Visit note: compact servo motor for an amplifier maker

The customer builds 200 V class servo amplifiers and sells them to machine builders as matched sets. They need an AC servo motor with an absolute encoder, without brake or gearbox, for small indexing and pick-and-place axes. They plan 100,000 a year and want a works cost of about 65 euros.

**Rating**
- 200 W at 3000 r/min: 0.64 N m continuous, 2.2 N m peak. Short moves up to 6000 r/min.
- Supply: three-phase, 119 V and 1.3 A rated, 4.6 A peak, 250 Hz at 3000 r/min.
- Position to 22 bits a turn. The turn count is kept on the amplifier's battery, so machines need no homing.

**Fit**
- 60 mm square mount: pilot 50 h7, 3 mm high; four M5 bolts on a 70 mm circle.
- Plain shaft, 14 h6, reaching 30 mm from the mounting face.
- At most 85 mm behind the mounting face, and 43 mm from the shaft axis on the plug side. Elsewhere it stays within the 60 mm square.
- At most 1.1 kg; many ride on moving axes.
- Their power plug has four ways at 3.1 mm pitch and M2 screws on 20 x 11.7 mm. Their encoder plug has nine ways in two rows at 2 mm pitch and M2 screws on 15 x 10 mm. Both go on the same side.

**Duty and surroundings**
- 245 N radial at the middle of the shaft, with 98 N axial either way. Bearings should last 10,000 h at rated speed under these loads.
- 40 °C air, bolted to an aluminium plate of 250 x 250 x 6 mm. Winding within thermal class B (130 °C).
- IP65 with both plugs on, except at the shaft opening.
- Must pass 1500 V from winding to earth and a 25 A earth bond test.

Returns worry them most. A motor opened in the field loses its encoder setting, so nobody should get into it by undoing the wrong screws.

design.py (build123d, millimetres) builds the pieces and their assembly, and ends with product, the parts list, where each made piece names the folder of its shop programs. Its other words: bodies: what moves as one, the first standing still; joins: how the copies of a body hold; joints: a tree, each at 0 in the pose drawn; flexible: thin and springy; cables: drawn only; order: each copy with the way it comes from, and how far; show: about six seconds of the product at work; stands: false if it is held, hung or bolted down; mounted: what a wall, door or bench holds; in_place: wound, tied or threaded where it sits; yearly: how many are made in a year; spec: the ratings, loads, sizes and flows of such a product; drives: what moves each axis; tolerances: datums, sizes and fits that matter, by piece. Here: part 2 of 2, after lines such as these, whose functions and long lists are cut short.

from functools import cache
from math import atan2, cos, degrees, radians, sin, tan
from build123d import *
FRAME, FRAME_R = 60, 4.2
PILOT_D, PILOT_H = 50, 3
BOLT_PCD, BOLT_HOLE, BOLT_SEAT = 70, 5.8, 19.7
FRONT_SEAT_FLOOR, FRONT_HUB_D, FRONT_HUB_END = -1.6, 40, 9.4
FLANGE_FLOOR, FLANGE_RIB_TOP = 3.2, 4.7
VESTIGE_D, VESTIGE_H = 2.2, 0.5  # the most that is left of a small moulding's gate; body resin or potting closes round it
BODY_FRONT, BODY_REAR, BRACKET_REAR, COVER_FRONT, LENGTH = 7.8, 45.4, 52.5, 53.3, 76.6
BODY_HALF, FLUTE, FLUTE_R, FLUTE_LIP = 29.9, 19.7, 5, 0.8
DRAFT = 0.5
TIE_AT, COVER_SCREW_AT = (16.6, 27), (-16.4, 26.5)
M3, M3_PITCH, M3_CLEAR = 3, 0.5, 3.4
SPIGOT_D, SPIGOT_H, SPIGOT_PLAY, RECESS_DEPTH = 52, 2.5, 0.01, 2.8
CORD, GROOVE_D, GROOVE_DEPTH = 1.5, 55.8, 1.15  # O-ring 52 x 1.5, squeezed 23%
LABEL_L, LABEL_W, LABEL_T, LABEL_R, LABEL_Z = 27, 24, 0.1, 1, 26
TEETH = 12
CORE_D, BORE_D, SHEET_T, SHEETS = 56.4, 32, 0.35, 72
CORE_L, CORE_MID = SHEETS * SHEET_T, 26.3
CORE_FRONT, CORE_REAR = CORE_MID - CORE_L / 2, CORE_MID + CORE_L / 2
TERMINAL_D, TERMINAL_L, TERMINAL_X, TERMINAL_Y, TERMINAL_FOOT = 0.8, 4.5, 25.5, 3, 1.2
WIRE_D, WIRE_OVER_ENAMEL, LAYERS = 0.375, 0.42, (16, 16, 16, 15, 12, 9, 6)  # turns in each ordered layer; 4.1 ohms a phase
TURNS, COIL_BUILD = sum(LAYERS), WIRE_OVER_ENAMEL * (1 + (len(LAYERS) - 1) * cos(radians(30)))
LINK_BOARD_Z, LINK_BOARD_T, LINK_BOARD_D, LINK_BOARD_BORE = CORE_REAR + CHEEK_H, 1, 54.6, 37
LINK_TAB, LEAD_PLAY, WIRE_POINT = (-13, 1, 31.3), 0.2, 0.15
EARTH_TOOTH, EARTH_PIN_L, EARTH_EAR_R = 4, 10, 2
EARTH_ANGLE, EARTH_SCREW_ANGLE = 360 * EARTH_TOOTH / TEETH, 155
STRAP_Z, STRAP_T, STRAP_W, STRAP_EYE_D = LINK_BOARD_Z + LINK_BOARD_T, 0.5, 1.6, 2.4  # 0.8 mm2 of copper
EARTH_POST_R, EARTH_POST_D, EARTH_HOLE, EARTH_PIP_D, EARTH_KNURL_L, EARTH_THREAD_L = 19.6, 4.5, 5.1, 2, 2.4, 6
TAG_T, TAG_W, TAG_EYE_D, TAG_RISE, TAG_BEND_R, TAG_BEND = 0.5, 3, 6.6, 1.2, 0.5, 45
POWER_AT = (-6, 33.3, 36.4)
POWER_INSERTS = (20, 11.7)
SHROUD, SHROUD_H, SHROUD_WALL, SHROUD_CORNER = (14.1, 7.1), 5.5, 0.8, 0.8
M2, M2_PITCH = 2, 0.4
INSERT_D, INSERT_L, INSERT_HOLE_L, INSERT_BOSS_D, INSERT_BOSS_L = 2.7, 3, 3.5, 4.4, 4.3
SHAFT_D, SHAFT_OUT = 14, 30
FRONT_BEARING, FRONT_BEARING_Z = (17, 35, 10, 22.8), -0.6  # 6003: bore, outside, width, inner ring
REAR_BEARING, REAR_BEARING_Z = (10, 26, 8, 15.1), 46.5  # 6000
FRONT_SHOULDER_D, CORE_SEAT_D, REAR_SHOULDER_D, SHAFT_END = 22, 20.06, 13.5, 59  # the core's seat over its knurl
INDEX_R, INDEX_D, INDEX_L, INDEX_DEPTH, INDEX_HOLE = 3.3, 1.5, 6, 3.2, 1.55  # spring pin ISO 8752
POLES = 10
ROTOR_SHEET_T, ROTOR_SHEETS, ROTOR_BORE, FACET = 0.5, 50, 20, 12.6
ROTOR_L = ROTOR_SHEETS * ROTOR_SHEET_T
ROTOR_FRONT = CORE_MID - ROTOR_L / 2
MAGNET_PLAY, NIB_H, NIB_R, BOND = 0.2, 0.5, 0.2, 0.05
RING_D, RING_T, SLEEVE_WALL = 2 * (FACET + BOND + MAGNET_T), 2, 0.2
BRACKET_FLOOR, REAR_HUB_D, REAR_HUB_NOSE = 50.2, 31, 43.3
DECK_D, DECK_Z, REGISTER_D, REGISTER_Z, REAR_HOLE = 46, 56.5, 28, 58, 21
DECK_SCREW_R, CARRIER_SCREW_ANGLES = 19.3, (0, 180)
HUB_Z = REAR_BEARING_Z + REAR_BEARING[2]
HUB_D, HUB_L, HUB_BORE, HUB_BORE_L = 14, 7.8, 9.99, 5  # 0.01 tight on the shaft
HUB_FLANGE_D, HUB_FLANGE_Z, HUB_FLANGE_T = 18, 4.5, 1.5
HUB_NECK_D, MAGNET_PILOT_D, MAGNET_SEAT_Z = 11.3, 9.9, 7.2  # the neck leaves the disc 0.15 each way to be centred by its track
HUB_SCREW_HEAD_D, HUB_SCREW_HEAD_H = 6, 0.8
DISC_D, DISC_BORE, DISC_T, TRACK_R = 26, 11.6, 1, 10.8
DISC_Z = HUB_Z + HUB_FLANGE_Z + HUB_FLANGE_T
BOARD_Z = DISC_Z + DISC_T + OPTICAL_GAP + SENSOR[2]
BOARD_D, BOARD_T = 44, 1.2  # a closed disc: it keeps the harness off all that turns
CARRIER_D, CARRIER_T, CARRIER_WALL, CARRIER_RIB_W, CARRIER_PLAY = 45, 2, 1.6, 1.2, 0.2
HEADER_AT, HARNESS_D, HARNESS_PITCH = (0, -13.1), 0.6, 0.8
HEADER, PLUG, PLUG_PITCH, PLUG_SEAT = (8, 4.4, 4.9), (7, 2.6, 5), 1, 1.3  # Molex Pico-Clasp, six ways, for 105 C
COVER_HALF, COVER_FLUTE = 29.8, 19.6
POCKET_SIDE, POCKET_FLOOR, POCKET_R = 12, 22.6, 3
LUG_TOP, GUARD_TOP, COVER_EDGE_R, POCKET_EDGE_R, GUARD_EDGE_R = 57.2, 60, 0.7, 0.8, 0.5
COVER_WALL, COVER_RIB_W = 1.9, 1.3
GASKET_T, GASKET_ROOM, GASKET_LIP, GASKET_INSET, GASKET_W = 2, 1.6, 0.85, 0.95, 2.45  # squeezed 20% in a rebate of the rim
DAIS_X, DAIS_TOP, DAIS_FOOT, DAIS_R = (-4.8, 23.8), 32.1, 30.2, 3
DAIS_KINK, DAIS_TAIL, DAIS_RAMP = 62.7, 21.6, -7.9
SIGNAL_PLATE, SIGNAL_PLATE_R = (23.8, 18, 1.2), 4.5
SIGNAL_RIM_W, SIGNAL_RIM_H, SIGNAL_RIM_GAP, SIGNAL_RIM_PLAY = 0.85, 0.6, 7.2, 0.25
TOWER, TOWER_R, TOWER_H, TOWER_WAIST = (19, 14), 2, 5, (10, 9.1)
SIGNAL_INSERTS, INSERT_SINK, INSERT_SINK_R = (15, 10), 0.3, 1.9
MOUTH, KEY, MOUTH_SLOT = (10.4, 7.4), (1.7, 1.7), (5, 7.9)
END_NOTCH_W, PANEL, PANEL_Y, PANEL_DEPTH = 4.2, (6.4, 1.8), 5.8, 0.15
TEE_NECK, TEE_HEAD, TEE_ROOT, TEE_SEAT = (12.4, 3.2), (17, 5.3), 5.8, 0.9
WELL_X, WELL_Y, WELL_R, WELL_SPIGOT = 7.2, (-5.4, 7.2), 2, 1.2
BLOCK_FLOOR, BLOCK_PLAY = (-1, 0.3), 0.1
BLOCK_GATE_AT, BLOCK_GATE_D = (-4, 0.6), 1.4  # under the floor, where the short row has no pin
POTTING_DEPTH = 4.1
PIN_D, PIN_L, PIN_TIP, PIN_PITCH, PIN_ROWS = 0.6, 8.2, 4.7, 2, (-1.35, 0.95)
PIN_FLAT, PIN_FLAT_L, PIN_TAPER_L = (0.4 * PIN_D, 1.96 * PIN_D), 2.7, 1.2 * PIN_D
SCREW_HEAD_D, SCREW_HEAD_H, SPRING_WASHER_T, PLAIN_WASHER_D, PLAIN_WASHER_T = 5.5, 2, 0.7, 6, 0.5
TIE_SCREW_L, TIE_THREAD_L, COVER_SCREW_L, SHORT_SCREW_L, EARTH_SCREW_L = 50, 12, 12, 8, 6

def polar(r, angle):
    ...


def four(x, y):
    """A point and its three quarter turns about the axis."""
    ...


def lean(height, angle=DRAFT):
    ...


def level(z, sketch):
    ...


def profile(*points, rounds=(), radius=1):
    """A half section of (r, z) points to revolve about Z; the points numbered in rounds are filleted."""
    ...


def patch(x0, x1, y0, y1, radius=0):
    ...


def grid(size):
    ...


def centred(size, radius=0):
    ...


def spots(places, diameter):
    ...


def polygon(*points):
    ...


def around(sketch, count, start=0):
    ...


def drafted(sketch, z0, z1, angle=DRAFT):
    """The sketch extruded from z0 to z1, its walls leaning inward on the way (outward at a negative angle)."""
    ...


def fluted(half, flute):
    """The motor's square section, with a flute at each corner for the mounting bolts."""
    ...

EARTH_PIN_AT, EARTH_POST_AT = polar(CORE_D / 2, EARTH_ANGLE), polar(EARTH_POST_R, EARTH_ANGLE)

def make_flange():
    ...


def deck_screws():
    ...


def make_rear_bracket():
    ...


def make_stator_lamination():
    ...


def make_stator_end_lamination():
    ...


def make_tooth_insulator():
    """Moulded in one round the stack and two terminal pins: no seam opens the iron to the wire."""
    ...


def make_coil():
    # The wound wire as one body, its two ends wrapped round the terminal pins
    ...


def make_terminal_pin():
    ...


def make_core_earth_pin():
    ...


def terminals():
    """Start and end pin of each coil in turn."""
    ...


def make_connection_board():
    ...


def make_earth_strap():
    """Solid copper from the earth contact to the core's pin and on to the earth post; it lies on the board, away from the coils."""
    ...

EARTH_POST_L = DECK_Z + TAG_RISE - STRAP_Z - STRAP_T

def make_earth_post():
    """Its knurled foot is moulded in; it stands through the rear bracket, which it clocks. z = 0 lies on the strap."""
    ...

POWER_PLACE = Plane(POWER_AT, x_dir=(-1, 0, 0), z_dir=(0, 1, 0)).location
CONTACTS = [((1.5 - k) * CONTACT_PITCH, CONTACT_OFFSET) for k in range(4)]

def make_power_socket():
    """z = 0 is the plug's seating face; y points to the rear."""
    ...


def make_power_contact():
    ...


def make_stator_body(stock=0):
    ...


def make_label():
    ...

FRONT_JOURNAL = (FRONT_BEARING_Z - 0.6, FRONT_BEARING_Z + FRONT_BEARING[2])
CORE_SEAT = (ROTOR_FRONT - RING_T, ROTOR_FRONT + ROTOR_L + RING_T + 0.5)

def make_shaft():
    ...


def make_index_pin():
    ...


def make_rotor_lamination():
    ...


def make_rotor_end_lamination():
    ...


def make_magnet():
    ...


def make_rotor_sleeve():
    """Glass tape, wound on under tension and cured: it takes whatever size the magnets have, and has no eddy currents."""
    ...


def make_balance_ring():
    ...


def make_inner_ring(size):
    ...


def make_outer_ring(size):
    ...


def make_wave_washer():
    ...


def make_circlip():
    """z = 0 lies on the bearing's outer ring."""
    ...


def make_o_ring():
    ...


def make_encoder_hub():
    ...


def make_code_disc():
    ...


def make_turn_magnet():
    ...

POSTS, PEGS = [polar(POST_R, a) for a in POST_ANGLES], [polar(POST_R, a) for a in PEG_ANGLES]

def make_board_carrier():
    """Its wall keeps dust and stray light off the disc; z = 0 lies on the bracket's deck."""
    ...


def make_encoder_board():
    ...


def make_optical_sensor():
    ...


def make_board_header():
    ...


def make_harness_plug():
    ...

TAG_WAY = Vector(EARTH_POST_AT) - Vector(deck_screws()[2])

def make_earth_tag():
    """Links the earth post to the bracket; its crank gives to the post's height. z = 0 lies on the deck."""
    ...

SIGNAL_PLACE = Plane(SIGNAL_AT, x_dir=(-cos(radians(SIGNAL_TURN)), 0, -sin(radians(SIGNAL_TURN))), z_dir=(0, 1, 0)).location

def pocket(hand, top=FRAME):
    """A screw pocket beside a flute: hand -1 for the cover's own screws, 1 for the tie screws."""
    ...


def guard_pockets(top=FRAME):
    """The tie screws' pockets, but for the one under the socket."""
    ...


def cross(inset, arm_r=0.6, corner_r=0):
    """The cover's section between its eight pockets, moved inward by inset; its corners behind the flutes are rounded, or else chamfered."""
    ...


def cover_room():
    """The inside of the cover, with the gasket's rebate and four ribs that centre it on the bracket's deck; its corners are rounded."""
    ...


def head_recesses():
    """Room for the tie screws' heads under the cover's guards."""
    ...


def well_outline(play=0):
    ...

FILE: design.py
def cover_well():
    """The way from the socket down to the inside of the cover."""
    return SIGNAL_PLACE * drafted(well_outline(), 0, POCKET_FLOOR - COVER_WALL - 0.5 - DAIS_TOP)


def offsets(edge):
    """How far the middle of an edge lies from the two middle planes; the smaller comes first."""
    return sorted((abs(edge.center().X), abs(edge.center().Y)))


def make_encoder_cover():
    with BuildPart() as dais:
        with BuildSketch(Plane.XZ.offset(-DAIS_TOP)) as plan:
            Polygon((DAIS_X[0], COVER_FRONT), (DAIS_X[1], COVER_FRONT), (DAIS_X[1], DAIS_KINK), (DAIS_TAIL, LENGTH), (DAIS_X[0], LENGTH), align=None)
            fillet([v for v in plan.vertices() if v.X < 0 or v.Y < DAIS_KINK - 1], DAIS_R)
        extrude(amount=DAIS_TOP - COVER_HALF + COVER_WALL - 0.2)
        cove = polygon((COVER_FLUTE, 20), (FRAME, 20), (FRAME, DAIS_FOOT), (DAIS_X[1] + 0.5, DAIS_FOOT), (COVER_FLUTE + 1, DAIS_FOOT - 1), (COVER_FLUTE, DAIS_FOOT - 1.8))
        add(drafted(cove, COVER_FRONT, LENGTH, -DRAFT), mode=Mode.SUBTRACT)
        with BuildSketch(Plane(SIGNAL_PLACE)):  # rim round the socket
            add(centred([size + 2 * SIGNAL_RIM_W + SIGNAL_RIM_PLAY for size in SIGNAL_PLATE], SIGNAL_PLATE_R + SIGNAL_RIM_W))
            add(centred([size + SIGNAL_RIM_PLAY for size in SIGNAL_PLATE], SIGNAL_PLATE_R), mode=Mode.SUBTRACT)
            Rectangle(SIGNAL_RIM_GAP, FRAME, mode=Mode.SUBTRACT)
        extrude(amount=SIGNAL_RIM_H)
    with BuildPart() as cover:
        add(drafted(fluted(COVER_HALF, COVER_FLUTE), COVER_FRONT, LENGTH))
        add(drafted(around(pocket(-1), 4), LUG_TOP, LENGTH, -DRAFT), mode=Mode.SUBTRACT)
        add(drafted(guard_pockets(), GUARD_TOP, LENGTH, -DRAFT), mode=Mode.SUBTRACT)
        guards = cover.edges().filter_by(Plane.XY).filter_by_position(Axis.Z, GUARD_TOP - 0.1, GUARD_TOP + 0.1)
        fillet([edge for edge in guards if offsets(edge)[1] > COVER_HALF - 1 or (offsets(edge)[0] > COVER_FLUTE - 1 and offsets(edge)[1] > POCKET_FLOOR + 0.2)], GUARD_EDGE_R)
        walls = cover.edges().filter_by_position(Axis.Z, GUARD_TOP + 1, LENGTH - 1)
        fillet([edge for edge in walls if offsets(edge)[1] > COVER_HALF - 1 and offsets(edge)[0] < POCKET_SIDE + 1], POCKET_EDGE_R)
        fillet(cover.faces().sort_by(Axis.Z)[-1].edges(), COVER_EDGE_R)
        add(dais.part)
        ramp = polygon((DAIS_RAMP, COVER_HALF - 1.2), (0, COVER_HALF - 1.2), (0, DAIS_FOOT + 0.1), (DAIS_X[0], DAIS_FOOT + 0.1), (DAIS_RAMP, COVER_HALF - 0.05))
        add(drafted(ramp, COVER_FRONT, LENGTH))
        add(head_recesses(), mode=Mode.SUBTRACT)
        with BuildSketch(Plane.XY.offset(COVER_FRONT)):  # feet that limit the gasket's squeeze
            add(spots(four(*COVER_SCREW_AT), PLAIN_WASHER_D - 0.4))
            with PolarLocations(0, 4):
                add(patch(-COVER_FLUTE, COVER_SCREW_AT[0] + 0.9, POCKET_FLOOR + 1.4, COVER_HALF))
            add(fluted(COVER_HALF, COVER_FLUTE), mode=Mode.INTERSECT)
        extrude(amount=BRACKET_REAR - COVER_FRONT)
        add(drafted(spots(four(*COVER_SCREW_AT), M3_CLEAR), BRACKET_REAR, LUG_TOP, -DRAFT), mode=Mode.SUBTRACT)
        add([cover_room(), cover_well()], mode=Mode.SUBTRACT)
    return cover.part


def make_cover_gasket():
    with BuildPart() as gasket:
        with BuildSketch():
            add(cross(GASKET_INSET))
            add(centred([2 * (POCKET_FLOOR - GASKET_INSET - GASKET_W)] * 2, 1.6), mode=Mode.SUBTRACT)
            Circle(DECK_D / 2 + 0.1, mode=Mode.SUBTRACT)
        extrude(amount=GASKET_T)
    return gasket.part


def mouth_outline(play=0):
    """The encoder socket's window, keyed at one corner, with a neck at each end."""
    with BuildSketch() as mouth:
        Rectangle(MOUTH[0] - 2 * play, MOUTH[1] - 2 * play)
        Rectangle(TEE_NECK[0] - 2 * play, TEE_NECK[1] - 2 * play)
        add(patch(-FRAME, KEY[0] - MOUTH[0] / 2 + play, MOUTH[1] / 2 - KEY[1] - play, FRAME), mode=Mode.SUBTRACT)
    return mouth.sketch


def tee_heads(play=0):
    return around(patch(TEE_ROOT + play, TEE_HEAD[0] / 2 - play, play - TEE_HEAD[1] / 2, TEE_HEAD[1] / 2 - play), 2)


def make_encoder_socket():
    """z = 0 lies on the cover's dais; y points to the rear."""
    with BuildPart() as socket:
        extrude(centred(SIGNAL_PLATE, SIGNAL_PLATE_R), SIGNAL_PLATE[2])
        extrude(well_outline(0.1), -WELL_SPIGOT)
        extrude(level(SIGNAL_PLATE[2], centred(TOWER, TOWER_R)), TOWER_H - SIGNAL_PLATE[2], taper=DRAFT)
        waist = around(patch(-TOWER_WAIST[0] / 2, TOWER_WAIST[0] / 2, TOWER_WAIST[1] / 2, TOWER[1]), 2)
        add(drafted(waist, SIGNAL_PLATE[2], TOWER_H, -DRAFT), mode=Mode.SUBTRACT)
        add(drafted(mouth_outline(), -WELL_SPIGOT, TOWER_H, -DRAFT), mode=Mode.SUBTRACT)
        add(drafted(tee_heads(), TOWER_H, TEE_SEAT), mode=Mode.SUBTRACT)
        with Locations((KEY[0] / 2 - MOUTH[0] / 2 - 0.3, MOUTH[1] / 2 - KEY[1] / 2 + 0.25, TOWER_H)):
            Box(1.3, 1.2, 1, mode=Mode.SUBTRACT)  # the pit in the key is shallow
        add(drafted(centred(MOUTH_SLOT), SIGNAL_PLATE[2], TOWER_H, -DRAFT), mode=Mode.SUBTRACT)
        with BuildSketch(Plane.XY.offset(TOWER_H)):  # the inserts and both end walls lie a little under the top
            with Locations(*grid([size + 2 for size in SIGNAL_INSERTS])):
                RectangleRounded(2 * INSERT_SINK_R + 2, 2 * INSERT_SINK_R + 2, INSERT_SINK_R)
            Rectangle(FRAME, END_NOTCH_W)
        extrude(amount=-INSERT_SINK, mode=Mode.SUBTRACT)
        extrude(level(TOWER_H - INSERT_SINK, spots(grid(SIGNAL_INSERTS), INSERT_D)), -INSERT_L, mode=Mode.SUBTRACT)
        with BuildSketch(Plane.XY.offset(SIGNAL_PLATE[2])):  # a sunk panel in each waist
            with Locations((0, PANEL_Y), (0, -PANEL_Y)):
                SlotOverall(*PANEL)
        extrude(amount=-PANEL_DEPTH, mode=Mode.SUBTRACT)
    return socket.part


PINS = [((k - 2) * PIN_PITCH, PIN_ROWS[0]) for k in range(5)] + [((k - 1) * PIN_PITCH, PIN_ROWS[1]) for k in range(4)]


def make_pin_block():
    with BuildPart() as block:
        extrude(level(BLOCK_FLOOR[0], mouth_outline(BLOCK_PLAY)), BLOCK_FLOOR[1] - BLOCK_FLOOR[0])
        necks = around(patch(MOUTH[0] / 2 - BLOCK_PLAY, TEE_NECK[0] / 2 - BLOCK_PLAY, BLOCK_PLAY - TEE_NECK[1] / 2, TEE_NECK[1] / 2 - BLOCK_PLAY), 2)
        add(drafted(necks, BLOCK_FLOOR[1], TOWER_H))
        add(drafted(tee_heads(BLOCK_PLAY), TEE_SEAT, TOWER_H))
        with Locations(*[(*at, PIN_TIP - PIN_L) for at in PINS]):
            add(make_encoder_pin(), mode=Mode.SUBTRACT)
    return block.part


@cache
def make_encoder_pin():
    """Its tail is coined flat: a solder tab, whose neck locks the pin in the block both ways."""
    shank = PIN_FLAT_L + PIN_TAPER_L
    with BuildPart() as pin:
        extrude(centred(PIN_FLAT), PIN_FLAT_L)
        loft([level(PIN_FLAT_L, centred(PIN_FLAT)), level(shank, spots([(0, 0)], PIN_D))])
        extrude(level(shank, spots([(0, 0)], PIN_D)), PIN_L - shank)
        chamfer(pin.edges().sort_by(Axis.Z)[-1], WIRE_POINT)
    return pin.part


HARNESS = ((1, "red"), (5, "orange"), (2, "blue"), (6, "white"), (7, "black"), (4, "grey"))  # the pin of each way of the plug


def make_socket_potting():
    """Poured into the well over the solder tabs: it takes the pull of the wires, and seals behind the pin block."""
    with BuildPart() as potting:
        add(drafted(well_outline(0.02), -WELL_SPIGOT, -POTTING_DEPTH))
        with Locations(*[(*at, PIN_TIP - PIN_L) for at in PINS]):
            add(make_encoder_pin(), mode=Mode.SUBTRACT)
        extrude(level(PIN_TIP - PIN_L, spots([PINS[pin] for pin, _ in HARNESS], HARNESS_D + 0.1)), -POTTING_DEPTH, mode=Mode.SUBTRACT)
        extrude(level(BLOCK_FLOOR[0], spots([BLOCK_GATE_AT], VESTIGE_D)), -VESTIGE_H, mode=Mode.SUBTRACT)
    return potting.part


# ---------------------------------------------------------------- fasteners


def make_insert():
    with BuildPart() as insert:
        revolve(profile((M2 / 2 + 0.1, 0), (INSERT_D / 2, 0), (INSERT_D / 2, -INSERT_L), (M2 / 2, -INSERT_L), (M2 / 2, -0.1)))
    return insert.part


def make_washer_screw(length, plain=PLAIN_WASHER_T, pinned=False):
    """M3 pan head with a captive spring washer and, unless plain is 0, a plain one; z = 0 bears on the work."""
    head, seat = SCREW_HEAD_D / 2, plain + SPRING_WASHER_T
    with BuildPart() as screw:
        revolve(profile((0, seat), (head - 0.15, seat), (head, seat + 0.15), (head, seat + SCREW_HEAD_H), (0, seat + SCREW_HEAD_H), rounds=[3], radius=1.1))
        revolve(profile((0, seat), (head - 0.2, seat), (head - 0.05, seat - 0.15), (head - 0.05, plain + 0.1), (head - 0.15, plain), (0, plain)))
        if plain:
            extrude(spots([(0, 0)], PLAIN_WASHER_D), plain)
        revolve(profile((0, 0), (M3 / 2, 0), (M3 / 2, seat + 0.35 - length), (M3 / 2 - 0.35, seat - length), (0, seat - length)))
        if pinned:  # a six-lobe recess T10 round a pin, which common screwdrivers do not turn
            with BuildSketch(Plane.XY.offset(seat + SCREW_HEAD_H)):
                Circle(1)
                with PolarLocations(1, 6):
                    Circle(0.4)
                Circle(0.55, mode=Mode.SUBTRACT)
            extrude(amount=-1.2, mode=Mode.SUBTRACT)
        else:
            for size in ((3.2, 0.8), (0.8, 3.2)):
                add(drafted(centred(size), seat + SCREW_HEAD_H, seat + 0.6, 10), mode=Mode.SUBTRACT)
    return screw.part


def make_hub_screw():
    """M3 with a slim head, which turns under the encoder board; z = 0 bears on the hub."""
    head, top = HUB_SCREW_HEAD_D / 2, HUB_SCREW_HEAD_H
    with BuildPart() as screw:
        revolve(profile((0, top), (head, top), (head, 0), (M3 / 2, 0), (M3 / 2, 0.35 - SHORT_SCREW_L), (M3 / 2 - 0.35, -SHORT_SCREW_L), (0, -SHORT_SCREW_L), rounds=[1], radius=0.4))
        for size in ((2.2, 0.6), (0.6, 2.2)):
            add(drafted(centred(size), top, -0.4, 10), mode=Mode.SUBTRACT)
    return screw.part


def make_tapping_screw():
    with BuildPart() as screw:
        revolve(profile((0, 1.8), (2.1, 1.8), (2.1, 0), (1.1, 0), (1.1, -4.7), (0.2, -6.5), (0, -6.5), rounds=[1], radius=0.9))
        for size in ((2.2, 0.6), (0.6, 2.2)):
            add(drafted(centred(size), 1.8, 0.8, 10), mode=Mode.SUBTRACT)
    return screw.part


# ---------------------------------------------------------------- assembly

MOTOR = Plane((0, 0, FRAME / 2), x_dir=(0, 0, 1), z_dir=(1, 0, 0)).location
POWER, SIGNAL = MOTOR * POWER_PLACE, MOTOR * SIGNAL_PLACE


def at(z, xy=(0, 0), turn=0):
    return MOTOR * Pos(*xy, z) * Rot(Z=turn)


def label_place(turn):
    flat = Plane((BODY_HALF - lean(BODY_REAR - LABEL_Z), 0, LABEL_Z), x_dir=(lean(1), 0, 1), z_dir=(1, 0, -lean(1)))
    return MOTOR * Rot(Z=turn) * flat.location

if __name__ == "__main__":
    stator_sheet, stator_end_sheet, insulator, coil = make_stator_lamination(), make_stator_end_lamination(), make_tooth_insulator(), make_coil()
    rotor_sheet, earth_screw = make_rotor_lamination(), make_washer_screw(EARTH_SCREW_L)
    terminal, magnet, balance_ring, o_ring, insert = make_terminal_pin(), make_magnet(), make_balance_ring(), make_o_ring(), make_insert()
    tie_screw, cover_screw, short_screw = make_washer_screw(TIE_SCREW_L, 0), make_washer_screw(COVER_SCREW_L, pinned=True), make_washer_screw(SHORT_SCREW_L)
    board_screw, encoder_pin, label = make_tapping_screw(), make_encoder_pin(), make_label()
    tooth_angles = [360 * k / TEETH for k in range(TEETH)]
    assembly = Compound(children=[
        MOTOR * make_flange(),  # Flange-1
        MOTOR * make_stator_body(),  # Stator body-1
        MOTOR * make_rear_bracket(),  # Rear bracket-1
        MOTOR * make_encoder_cover(),  # Encoder cover-1
        *[at(CORE_FRONT + k * SHEET_T, turn=a) * stator_sheet for a in tooth_angles for k in range(SHEETS - 1)],  # Stator lamination
        *[at(CORE_REAR - SHEET_T, turn=a) * stator_end_sheet for a in tooth_angles],  # Stator end lamination
        *[at(CORE_MID, turn=a) * insulator for a in tooth_angles],  # Tooth insulator
        *[at(CORE_MID, turn=a) * coil for a in tooth_angles],  # Coil
        *[at(CORE_REAR + TERMINAL_FOOT, xy) * terminal for xy in terminals()],  # Terminal pin
        at(STRAP_Z + STRAP_T - EARTH_PIN_L, EARTH_PIN_AT) * make_core_earth_pin(),  # Core earth pin-1
        at(LINK_BOARD_Z) * make_connection_board(),  # Connection board-1
        at(STRAP_Z) * make_earth_strap(),  # Earth strap-1
        at(STRAP_Z + STRAP_T, EARTH_POST_AT) * make_earth_post(),  # Earth post-1
        POWER * make_power_socket(),  # Power socket-1
        *[POWER * Pos(xy) * make_power_contact() for xy in CONTACTS],  # Power contact
        *[POWER * Pos(xy) * insert for xy in grid(POWER_INSERTS)],  # Threaded insert
        *[label_place(turn) * label for turn in (0, 180)],  # Label
        MOTOR * make_shaft(),  # Shaft-1
        *[at(ROTOR_FRONT + k * ROTOR_SHEET_T) * rotor_sheet for k in range(ROTOR_SHEETS - 1)],  # Rotor lamination
        at(ROTOR_FRONT + ROTOR_L - ROTOR_SHEET_T) * make_rotor_end_lamination(),  # Rotor end lamination-1
        *[at(ROTOR_FRONT, polar(FACET + BOND, 360 * k / POLES), 360 * k / POLES) * magnet for k in range(POLES)],  # Magnet
        *[at(z) * balance_ring for z in (CORE_SEAT[0], ROTOR_FRONT + ROTOR_L)],  # Balance ring
        at(CORE_SEAT[0]) * make_rotor_sleeve(),  # Rotor sleeve-1
        at(FRONT_BEARING_Z) * make_inner_ring(FRONT_BEARING),  # Front bearing inner ring-1
        at(FRONT_BEARING_Z) * make_outer_ring(FRONT_BEARING),  # Front bearing outer ring-1
        at(REAR_BEARING_Z) * make_inner_ring(REAR_BEARING),  # Rear bearing inner ring-1
        at(REAR_BEARING_Z) * make_outer_ring(REAR_BEARING),  # Rear bearing outer ring-1
        at(FRONT_SEAT_FLOOR) * make_wave_washer(),  # Wave washer-1
        at(REAR_BEARING_Z) * make_circlip(),  # Circlip-1
        *[at(z) * o_ring for z in (BODY_FRONT - GROOVE_DEPTH / 2, BODY_REAR + GROOVE_DEPTH / 2)],  # O-ring
        *[at(BRACKET_REAR, xy) * tie_screw for xy in four(*TIE_AT)],  # Tie screw
        at(DECK_Z, deck_screws()[2], degrees(atan2(TAG_WAY.Y, TAG_WAY.X))) * make_earth_tag(),  # Earth tag-1
        *[at(DECK_Z + TAG_T + rise, xy) * earth_screw for rise, xy in ((0, deck_screws()[2]), (TAG_RISE, EARTH_POST_AT))],  # Earth screw
        at(SHAFT_END - INDEX_DEPTH, (INDEX_R, 0)) * make_index_pin(),  # Index pin-1
        at(HUB_Z) * make_encoder_hub(),  # Encoder hub-1
        at(DISC_Z) * make_code_disc(),  # Code disc-1
        at(HUB_Z + MAGNET_SEAT_Z) * make_turn_magnet(),  # Turn magnet-1
        at(HUB_Z + HUB_L) * make_hub_screw(),  # Hub screw-1
        at(DECK_Z) * make_board_carrier(),  # Board carrier-1
        *[at(DECK_Z + CARRIER_T, xy) * short_screw for xy in deck_screws()[:2]],  # Carrier screw
        at(BOARD_Z) * make_encoder_board(),  # Encoder board-1
        at(BOARD_Z, (0, TRACK_R)) * make_optical_sensor(),  # Optical sensor-1
        at(BOARD_Z + BOARD_T, HEADER_AT) * make_board_header(),  # Board header-1
        at(BOARD_Z + BOARD_T + PLUG_SEAT, HEADER_AT) * make_harness_plug(),  # Harness plug-1
        *[at(BOARD_Z + BOARD_T, xy) * board_screw for xy in POSTS],  # Board screw
        at(BRACKET_REAR) * make_cover_gasket(),  # Cover gasket-1
        SIGNAL * make_encoder_socket(),  # Encoder socket-1
        SIGNAL * make_pin_block(),  # Pin block-1
        *[SIGNAL * Pos(*xy, PIN_TIP - PIN_L) * encoder_pin for xy in PINS],  # Encoder pin
        SIGNAL * make_socket_potting(),  # Socket potting-1
        *[SIGNAL * Pos(*xy, TOWER_H - INSERT_SINK) * insert for xy in grid(SIGNAL_INSERTS)],  # Threaded insert
        *[at(LUG_TOP, xy) * cover_screw for xy in four(*COVER_SCREW_AT)],  # Cover screw
    ])


def copies(name, count, first=1):
    return [f"{name}-{k}" for k in range(first, first + count)]


def made(name, material, finish, **more):
    return {name: {"folder": name.lower().replace(" ", "_"), "material": material, "finish": finish, **more}}


def world(place, x=0, y=0, z=0):
    return list((place * Pos(x, y, z)).position)


def thread(d, pitch, start, end, male=False):
    return {"male": male, "d": d, "pitch": pitch, "from": list(start), "to": list(end)}


def washer_screw(length, plain=PLAIN_WASHER_T, threaded=None, note="", drive="JIS B 1188"):
    tip = plain + SPRING_WASHER_T - length
    return {"bought": f"pan head screw M3x{length}, {drive}, captive spring washer{note}", "material": "bolt steel 23MnB4", "finish": "zinc steel",
            "threads": [thread(M3, M3_PITCH, (0, 0, tip + threaded if threaded else 0), (0, 0, tip), male=True)]}


def heading(angle):
    """The world's direction at an angle about the shaft."""
    return list(Vector(world(MOTOR, *polar(1, angle))) - Vector(world(MOTOR)))


SERVICE_LOOP = ((7.5, 19, 69, 270), (2.5, 14, 70, 180), (-10, 14, 70, 180), (-15, 9, 70, 270), (-10, 4, 70, 0),
                (10, 4, 70, 0), (15, -1, 70.5, 270), (10, -6, 72, 180), (5, -6, 73.3, 180))  # x, y, z and heading of the wires' middle


def harness_wire(pin, way, colour):
    """About 100 long, from the tail of an encoder pin over a loop to its way in the plug: the cover lies beside the motor while the plug goes in."""
    top, lane = BOARD_Z + BOARD_T + PLUG_SEAT + PLUG[2], (len(HARNESS) - 1) / 2 - way
    loop = [(Vector(x, y, z) + Vector(polar(lane * HARNESS_PITCH, angle + 90)), angle) for x, y, z, angle in SERVICE_LOOP]
    return {"d": HARNESS_D, "finish": colour + " plastic", "through": [
        *[["frame", world(SIGNAL, *PINS[pin], z), INWARD] for z in (PIN_TIP - PIN_L, -POTTING_DEPTH - 0.5)],
        *[["frame", world(MOTOR, *point), heading(angle)] for point, angle in loop],
        ["frame", world(MOTOR, HEADER_AT[0] + lane * PLUG_PITCH, HEADER_AT[1] + 2.1, top + 2.1), INWARD],
        ["frame", world(MOTOR, HEADER_AT[0] + lane * PLUG_PITCH, HEADER_AT[1], top), FRONT]]}


REAR, FRONT, OUTWARD, INWARD = [1, 0, 0], [-1, 0, 0], [0, -1, 0], [0, 1, 0]
STACKS = [[*copies("Stator lamination", SHEETS - 1, k * (SHEETS - 1) + 1), f"Stator end lamination-{k + 1}"] for k in range(TEETH)]
STATOR_SHEETS, ROTOR_STACK = [sheet for stack in STACKS for sheet in stack], [*copies("Rotor lamination", ROTOR_SHEETS - 1), "Rotor end lamination-1"]
INSULATORS, COILS, TERMINALS = copies("Tooth insulator", TEETH), copies("Coil", TEETH), copies("Terminal pin", 2 * TEETH)
MAGNETS, POWER_CONTACTS, ENCODER_PINS = copies("Magnet", POLES), copies("Power contact", 4), copies("Encoder pin", len(PINS))
RESIN = "alumina-filled thermoset (BMC) for stator moulding, class F, V0, 2 W/m K"
INSULATION = "heat-stabilised PA66, unfilled, V0, insulation class B (130 C)"
BEARING_GRADE = "2RZ C3: non-contact seals, radial clearance C3, polyurea motor grease for 150 C"


def put(what, way=None, travel=20):
    return {"put": what if isinstance(what, list) else [what], **({"from": way, "travel": travel} if way else {})}


def stacked(sheets):
    """The die's steps: it presses each sheet onto the one before, and drops the finished stack."""
    return [put(sheets[0]), *[put(sheet, REAR, 1) for sheet in sheets[1:]]]


def half_ring(first):
    """Six wound teeth, each brought square onto its neighbour's joint face, where tongue and groove centre it."""
    return [put(f"@tooth {first + 1}"), *[put(f"@tooth {k + 1}", heading(360 * (k - 0.5) / TEETH + 90), 5) for k in range(first + 1, first + TEETH // 2)]]


product = {
    "name": "AC servo motor, 200 W, 60 mm flange, with absolute encoder",
    "yearly": 100000,
    "pieces": {
        **made("Flange", "aluminium A380", "aluminium"),
        **made("Stator body", "bakelite", "#232325 plastic", grade=RESIN),
        **made("Rear bracket", "aluminium A380", "#111113 paint"),
        **made("Encoder cover", "PBT-GF30 V0", "#242427 plastic"),
        **made("Stator lamination", "electrical steel M270-35A", "steel"),
        **made("Stator end lamination", "electrical steel M270-35A", "steel"),
        **made("Tooth insulator", "PA6 V0", "#d9cfb4 plastic", grade=INSULATION),
        **made("Terminal pin", "brass C260", "tin"),
        **made("Core earth pin", "mild steel S235", "steel"),
        **made("Connection board", "FR4", "green plastic"),
        **made("Earth strap", "copper", "tin"),
        **made("Earth post", "brass C360", "tin", threads=[thread(M3, M3_PITCH, (0, 0, EARTH_POST_L), (0, 0, EARTH_POST_L - EARTH_THREAD_L))]),
        **made("Power socket", "PBT-GF30 V0", "#1b1b1e plastic"),
        **made("Power contact", "brass C260", "gold"),
        **made("Label", "PET", "white plastic"),
        **made("Shaft", "steel C45", "steel"),
        **made("Rotor lamination", "electrical steel M400-50A", "steel"),
        **made("Rotor end lamination", "electrical steel M400-50A", "steel"),
        **made("Balance ring", "brass C260", "brass"),
        **made("Earth tag", "brass C260", "tin"),
        **made("Encoder hub", "aluminium 6061-T6", "aluminium"),
        **made("Board carrier", "PPS-GF40", "black plastic"),
        **made("Encoder board", "FR4", "green plastic"),
        **made("Cover gasket", "rubber FKM", "black rubber"),
        **made("Encoder socket", "PA6 V0", "#1f1f23 plastic"),  # polyamide fills the thin walls round the inserts
        **made("Pin block", "PBT-GF30 V0", "#1b1b1e plastic"),
        **made("Encoder pin", "brass C260", "gold"),
        "Coil": {"bought": f"self-bonding enamelled copper winding wire {WIRE_D} mm, class 180, {TURNS} turns", "material": "copper", "finish": "copper", "grams": 6.5},
        "Magnet": {"bought": "sintered NdFeB loaf magnet N48SH, nickel plated", "material": "NdFeB", "finish": "nickel", "grams": 3.3},
        "Rotor sleeve": {"bought": f"glass-fibre banding tape {SLEEVE_WALL} thick, B-stage epoxy, class F", "material": "glass-fibre epoxy", "finish": "#c9b26b plastic", "grams": 1.1},
        # 6003-2RZ/C3 and 6000-2RZ/C3: sealed and greased for life, with clearance to spare for the press fit on the shaft
        "Front bearing inner ring": {"bought": "BEARING 6003", "grade": BEARING_GRADE},
        "Front bearing outer ring": {"bought": "BEARING 6003", "grade": BEARING_GRADE},
        "Rear bearing inner ring": {"bought": "BEARING 6000", "grade": BEARING_GRADE},
        "Rear bearing outer ring": {"bought": "BEARING 6000", "grade": BEARING_GRADE},
        "Wave washer": {"bought": "wave spring washer for a 35 mm bearing, free height 2.3, 60 N at 1.0", "material": "spring steel", "finish": "blackened steel", "flexible": True},
        "Circlip": {"bought": "bevelled internal circlip VHO-102 for a 26 mm bore", "material": "spring steel", "finish": "blackened steel", "flexible": True},
        "O-ring": {"bought": "ORING 52x1.5", "material": "rubber FKM"},
        "Index pin": {"bought": f"spring pin ISO 8752 {INDEX_D}x{INDEX_L}", "material": "spring steel", "finish": "blackened steel"},
        "Socket potting": {"bought": "two-part epoxy potting resin", "material": "epoxy", "finish": "black plastic", "grams": 0.7},
        "Threaded insert": {"bought": f"knurled mould-in insert M2, {INSERT_D} across, {INSERT_L} long", "material": "brass C360", "finish": "nickel",
                            "threads": [thread(M2, M2_PITCH, (0, 0, 0), (0, 0, -INSERT_L))]},
        "Tie screw": washer_screw(TIE_SCREW_L, 0, TIE_THREAD_L),
        "Cover screw": washer_screw(COVER_SCREW_L, note=" and plain washer", drive="pinned six-lobe drive T10"),
        "Earth screw": washer_screw(EARTH_SCREW_L, note=" and plain washer"),
        "Carrier screw": washer_screw(SHORT_SCREW_L, note=" and plain washer"),
        "Hub screw": {"bought": f"slim head screw M3x{SHORT_SCREW_L}, cross recess, head {HUB_SCREW_HEAD_D} across and {HUB_SCREW_HEAD_H} high, thread lock",
                      "material": "bolt steel 23MnB4", "finish": "zinc steel", "threads": [thread(M3, M3_PITCH, (0, 0, 0), (0, 0, -SHORT_SCREW_L), male=True)]},
        "Board screw": {"bought": "TAPPING 2.2x6.5"},
        "Code disc": {"bought": "reflective absolute code disc 26 mm, chrome on glass", "material": "glass", "finish": "chrome", "grams": 1.1},
        "Turn magnet": {"bought": "bonded NdFeB ring magnet 13 x 10 x 1, two poles across", "material": "NdFeB", "finish": "dark grey plastic", "grams": 0.3},
        "Optical sensor": {"bought": "reflective absolute encoder chip iC-PZ2656, 22 bit, with LED, 5 V", "finish": "black plastic", "grams": 0.1},
        "Board header": {"bought": "Molex Pico-Clasp header 501331-0607", "finish": "white plastic", "grams": 0.2},
        "Harness plug": {"bought": "Molex Pico-Clasp plug 501330-0600", "finish": "white plastic", "grams": 0.1},
    },
    "bodies": {
        "frame": ["Flange-1"],
        "rotor": ["Shaft-1", *ROTOR_STACK, *MAGNETS, *copies("Balance ring", 2), "Rotor sleeve-1", "Front bearing inner ring-1", "Rear bearing inner ring-1",
                  "Index pin-1", "Encoder hub-1", "Code disc-1", "Turn magnet-1", "Hub screw-1"],
    },
    "joints": [{"name": "shaft", "type": "hinge", "on": "frame", "moves": "rotor", "at": world(MOTOR), "axis": REAR}],
    # 0.49 N m/A: 0.64 N m at 1.3 A, 2.2 N m at 4.6 A; 3000 r/min rated, 6000 at most.
    "drives": [{"joint": "shaft", "by": ["Stator body-1", "Rotor sleeve-1"], "rated": 0.64, "peak": 2.2, "speed": 36000, "brake": False}],
    "joins": [
        *[[sheet, next_sheet, "press"] for stack in (*STACKS, ROTOR_STACK) for sheet, next_sheet in zip(stack, stack[1:])],  # pegs in pits, locked in the die
        *[[copy, INSULATORS[k], "overmould"] for k, stack in enumerate(STACKS) for copy in (*stack, *TERMINALS[2 * k:2 * k + 2])],
        *[[copy, "Stator body-1", "overmould"] for copy in (*STATOR_SHEETS, *INSULATORS, *COILS, *TERMINALS, *POWER_CONTACTS,
                                                            "Core earth pin-1", "Earth strap-1", "Earth post-1", "Connection board-1", "Power socket-1")],
        # Fine laser seams (0.3 deep, 5 J/mm) run outside, down each joint of the ring and along the earth pin, and stop 1 short of the stack's ends;
        *[[STACKS[k - 1][-1], STACKS[k][-1], "weld"] for k in range(TEETH)],
        ["Core earth pin-1", STACKS[EARTH_TOOTH][-1], "weld"],
        *[[pin, COILS[k // 2], "solder"] for k, pin in enumerate(TERMINALS)],
        *[[lead, "Connection board-1", "solder"] for lead in (*TERMINALS, *POWER_CONTACTS, "Core earth pin-1")],
        *[[lead, "Earth strap-1", "solder"] for lead in (POWER_CONTACTS[0], "Core earth pin-1", "Earth post-1")],
        *[[copy, "Power socket-1", "overmould"] for copy in (*POWER_CONTACTS, *copies("Threaded insert", 4))],
        *[[label, "Stator body-1", "glue"] for label in copies("Label", 2)],
        # The bearings are drawn at the journals' nominal size; these are ground to k5
        *[[copy, "Shaft-1", "press"] for copy in (*ROTOR_STACK, *copies("Balance ring", 2), "Front bearing inner ring-1", "Rear bearing inner ring-1", "Index pin-1")],
        # Epoxy also bonds each magnet to its flat, across all fifty sheets; the nibs take the torque with it
        *[["Rotor sleeve-1", copy, "glue"] for copy in (*MAGNETS, *copies("Balance ring", 2))],
        ["Circlip-1", "Rear bracket-1", "snap"],
        ["Code disc-1", "Encoder hub-1", "glue"],
        ["Turn magnet-1", "Encoder hub-1", "glue"],
        ["Optical sensor-1", "Encoder board-1", "solder"],
        ["Board header-1", "Encoder board-1", "solder"],
        ["Harness plug-1", "Board header-1", "press"],
        ["Encoder socket-1", "Encoder cover-1", "glue"],  # sealed all round the well
        ["Pin block-1", "Encoder socket-1", "glue"],
        ["Socket potting-1", "Encoder cover-1", "glue"],
        *[[pin, "Pin block-1", "overmould"] for pin in ENCODER_PINS],
        *[[insert_copy, "Encoder socket-1", "overmould"] for insert_copy in copies("Threaded insert", 4, 5)],
    ],
    # Supply, all from the servo amplifier:
    #   U, V, W: 119 V three-phase, 1.3 A, 4.6 A peak; power contacts 2 to 4, connection board, terminal pins, twelve coils in star.
    #   Earth: power contact 1, copper strap, core earth pin; earth post, earth tag and their two screws to the rear bracket; tie screws to the flange.
    #   P5 and LG: 5 V, 0.1 A; BAT: 3.6 V for the turn count; MR and MRR: RS-485; shield. Encoder socket, six wires, plug, encoder board.
    #   Fuses, overload trip, dynamic brake and safe torque off are the amplifier's; the motor never hangs on the mains.
    "cables": [harness_wire(pin, way, colour) for way, (pin, colour) in enumerate(HARNESS)],
    # Sockets, pin block, tooth insulators and body are not slid on: each is moulded round what stands before it
    "order": [
        {"group": "power socket", "steps": [put([*POWER_CONTACTS, *copies("Threaded insert", 4)]), put("Power socket-1", OUTWARD)]},
        *[{"group": f"stack {k + 1}", "steps": stacked(stack)} for k, stack in enumerate(STACKS)],
        # A pulse of current bonds the turns of each coil as it leaves the winder
        *[{"group": f"tooth {k + 1}", "steps": [
            put(f"@stack {k + 1}"), put(TERMINALS[2 * k:2 * k + 2], REAR), put(INSULATORS[k], FRONT, 40), {"put": [COILS[k]], "in_place": "wound"}]} for k in range(TEETH)],
        {"group": "half ring", "steps": half_ring(TEETH // 2)},
        {"group": "earth", "steps": [put("Earth strap-1"), put("Earth post-1", REAR)]},
        {"group": "stator", "steps": [
            *half_ring(0), put("@half ring", heading(270 - 180 / TEETH), 5), put("Core earth pin-1", heading(EARTH_ANGLE), 5),
            put("Connection board-1", REAR), put("@power socket", FRONT, 40), put("@earth", REAR), put("Stator body-1", INWARD, 70)]},
        {"group": "rotor core", "steps": stacked(ROTOR_STACK)},
        {"group": "rear shield", "steps": [put("Rear bracket-1"), put(["Rear bearing inner ring-1", "Rear bearing outer ring-1"], FRONT), put("Circlip-1", FRONT)]},
        # The rotor is magnetised and balanced; then it stands on an anvil by its front shoulder, and a sleeve presses the rear bearing home by the inner ring
        {"group": "rotor", "steps": [
            put("Shaft-1"), put("Index pin-1", REAR), put("Balance ring-1", REAR, 55), put("@rotor core", REAR, 55), put(MAGNETS, REAR, 50),
            put("Balance ring-2", REAR, 30), {"put": ["Rotor sleeve-1"], "in_place": "wound"}, put("@rear shield", REAR)]},
        # The shaft stands on an anvil by its rear end, which comes through the bracket; a guide on its tip keeps the magnets off the stator's bore.
        # The front bearing is wider than that bore, and is pressed on after it
        {"group": "active part", "steps": [
            put("@rotor"), put("O-ring-2", FRONT, 80), put("@stator", FRONT, 90), put(["Front bearing inner ring-1", "Front bearing outer ring-1"], FRONT, 45)]},
        # The hub turns by its bore on an air spindle; under a camera the disc's track is centred within 0.003, its zero and the
        # magnet's north are set to the index hole, and UV light then cures the glue
        {"group": "disc", "steps": [put("Encoder hub-1"), put("Code disc-1", REAR), put("Turn magnet-1", REAR)]},
        {"group": "board", "steps": [put("Encoder board-1"), put("Optical sensor-1", FRONT), put("Board header-1", REAR)]},
        {"group": "pins", "steps": [put(ENCODER_PINS), put("Pin block-1", OUTWARD)]},
        {"group": "encoder socket", "steps": [put(copies("Threaded insert", 4, 5)), put("Encoder socket-1", INWARD), put("@pins", OUTWARD)]},
        {"group": "cover", "steps": [put("Encoder cover-1"), put("@encoder socket", OUTWARD), {"put": ["Socket potting-1"], "in_place": "poured"}]},
        put("Flange-1"), put("Wave washer-1", REAR), put("O-ring-1", REAR), put("@active part", REAR, 45), put(copies("Tie screw", 4), REAR, 60),
        put("Earth tag-1", REAR), put(copies("Earth screw", 2), REAR), put("@disc", REAR), put("Hub screw-1", REAR),
        put("Board carrier-1", REAR), put(copies("Carrier screw", 2), REAR), put("@board", REAR), put(copies("Board screw", 3), REAR),
        # The gasket goes on before the harness ties the cover to the board
        put("Cover gasket-1", REAR, 30), put("Harness plug-1", REAR), put("@cover", REAR, 30), put(copies("Cover screw", 4), REAR, 35),
        # The closed motor is turned against a reference encoder; what is left of the once-a-turn error, and the angle from
        # the disc's zero to the poles, go into the controller's memory. Earth bond at 25 A, 1500 V to earth and a surge test follow
        put("Label-1", [0, 0, 1]), put("Label-2", [0, 0, -1]),
    ],
    "tolerances": {
        "Flange": {"general": "ISO 2768-mK", "datums": [[0, FRAME / 2 - 2, 0], [PILOT_D / 2, 0, -PILOT_H / 2]], "features": [
            {"at": [PILOT_D / 2, 0, -PILOT_H / 2], "size": "h7"},
            {"at": [FRONT_BEARING[1] / 2, 0, FLANGE_FLOOR], "size": "H6", "position": 0.025, "ra": 0.8},
            {"at": [SPIGOT_D / 2, 0, BODY_FRONT - 2], "size": "H6", "position": 0.025},
            {"at": [0, FRAME / 2 - 1, BODY_FRONT], "place": 0.03}]},
        "Rear bracket": {"general": "ISO 2768-mK", "datums": [[0, BODY_HALF - 1, BODY_REAR], [SPIGOT_D / 2, 0, BODY_REAR + 2]], "features": [
            {"at": [SPIGOT_D / 2, 0, BODY_REAR + 2], "size": "H6"},
            {"at": [REAR_BEARING[1] / 2, 0, BRACKET_FLOOR], "size": "H6", "position": 0.025, "ra": 0.8},  # bored in one chucking with the recess
            {"at": [REGISTER_D / 2, 0, DECK_Z + 0.6], "size": "h8", "position": 0.04},
            {"at": [0, REAR_BEARING[1] / 2 - 1, HUB_Z], "place": 0.03},
            {"at": [0, -DECK_SCREW_R, DECK_Z], "place": 0.05}]},
        "Stator body": {"general": "ISO 2768-mK", "datums": [[0, 1 - BODY_HALF, BODY_FRONT], [(SPIGOT_D - SPIGOT_PLAY) / 2, 0, BODY_FRONT - 1]], "features": [
            {"at": [(SPIGOT_D - SPIGOT_PLAY) / 2, 0, BODY_FRONT - 1], "size": "js6"},
            {"at": [(SPIGOT_D - SPIGOT_PLAY) / 2, 0, BODY_REAR + 1], "size": "js6", "position": 0.025},
            {"at": [0, 1 - BODY_HALF, BODY_REAR], "place": 0.05}]},
        "Shaft": {"general": "ISO 2768-mK", "datums": [[FRONT_SHOULDER_D / 2 - 1, 0, FRONT_JOURNAL[1]], [FRONT_BEARING[0] / 2, 0, FLANGE_FLOOR]], "features": [
            {"at": [SHAFT_D / 2, 0, -SHAFT_OUT / 2], "size": "h6", "position": 0.02, "ra": 0.8},
            {"at": [FRONT_BEARING[0] / 2, 0, FLANGE_FLOOR], "size": [0, 0.009], "ra": 0.4},  # k5, which begins at +0.001
            {"at": [REAR_BEARING[0] / 2, 0, BRACKET_FLOOR], "size": [0, 0.007], "position": 0.01, "ra": 0.4},  # k5, which begins at +0.001
            {"at": [CORE_SEAT_D / 2, 0, CORE_MID], "size": "js7", "position": 0.03}]},
        "Encoder hub": {"general": "ISO 2768-fH", "datums": [[HUB_D / 2 - 0.8, 0, 0], [HUB_BORE / 2, 0, HUB_BORE_L - 1]], "features": [
            {"at": [HUB_BORE / 2, 0, HUB_BORE_L - 1], "size": "H6", "ra": 0.8},
            {"at": [HUB_FLANGE_D / 2 - 1, 0, HUB_FLANGE_Z + HUB_FLANGE_T], "place": 0.02},
            {"at": [MAGNET_PILOT_D / 2, 0, MAGNET_SEAT_Z + 0.2], "size": "h9", "position": 0.05}]},
        "Board carrier": {"general": "ISO 2768-mK", "datums": [[0, -DECK_SCREW_R, 0], [(REGISTER_D + CARRIER_PLAY) / 2, 0, 1]], "features": [
            {"at": [(REGISTER_D + CARRIER_PLAY) / 2, 0, 1], "size": [-0.08, 0.08]}]},
    },
    "show": [{"move": {"shaft": 90}, "seconds": 1}, {"move": {"shaft": -90}, "seconds": 1}, {"move": {"shaft": 1440}, "seconds": 3, "steady": True}, {"move": {"shaft": 1080}, "seconds": 1}],
    "stands": False,
    "mounted": ["Flange-1"],
    # IP65 holds with both plugs on, and not at the shaft; the rated torque, on an aluminium plate 250 x 250 x 6
    "spec": {
        "size": [SHAFT_OUT + LENGTH, FRAME / 2 + POWER_AT[1] + SHROUD_H, FRAME], "grams": 910, "volts": 119, "watts": 200, "ip": 65, "rpm": 3000,
        "mates": [["Flange-1", f"PCD {BOLT_PCD}"]],
        "loads": [{"on": "Shaft-1", "newtons": 245, "way": [0, 0, -1], "at": world(MOTOR, z=-SHAFT_OUT / 2)},
                  {"on": "Shaft-1", "newtons": 98, "way": REAR, "at": world(MOTOR, z=-SHAFT_OUT)},
                  {"joint": "shaft", "newton_metres": 2.2}],
    },
}
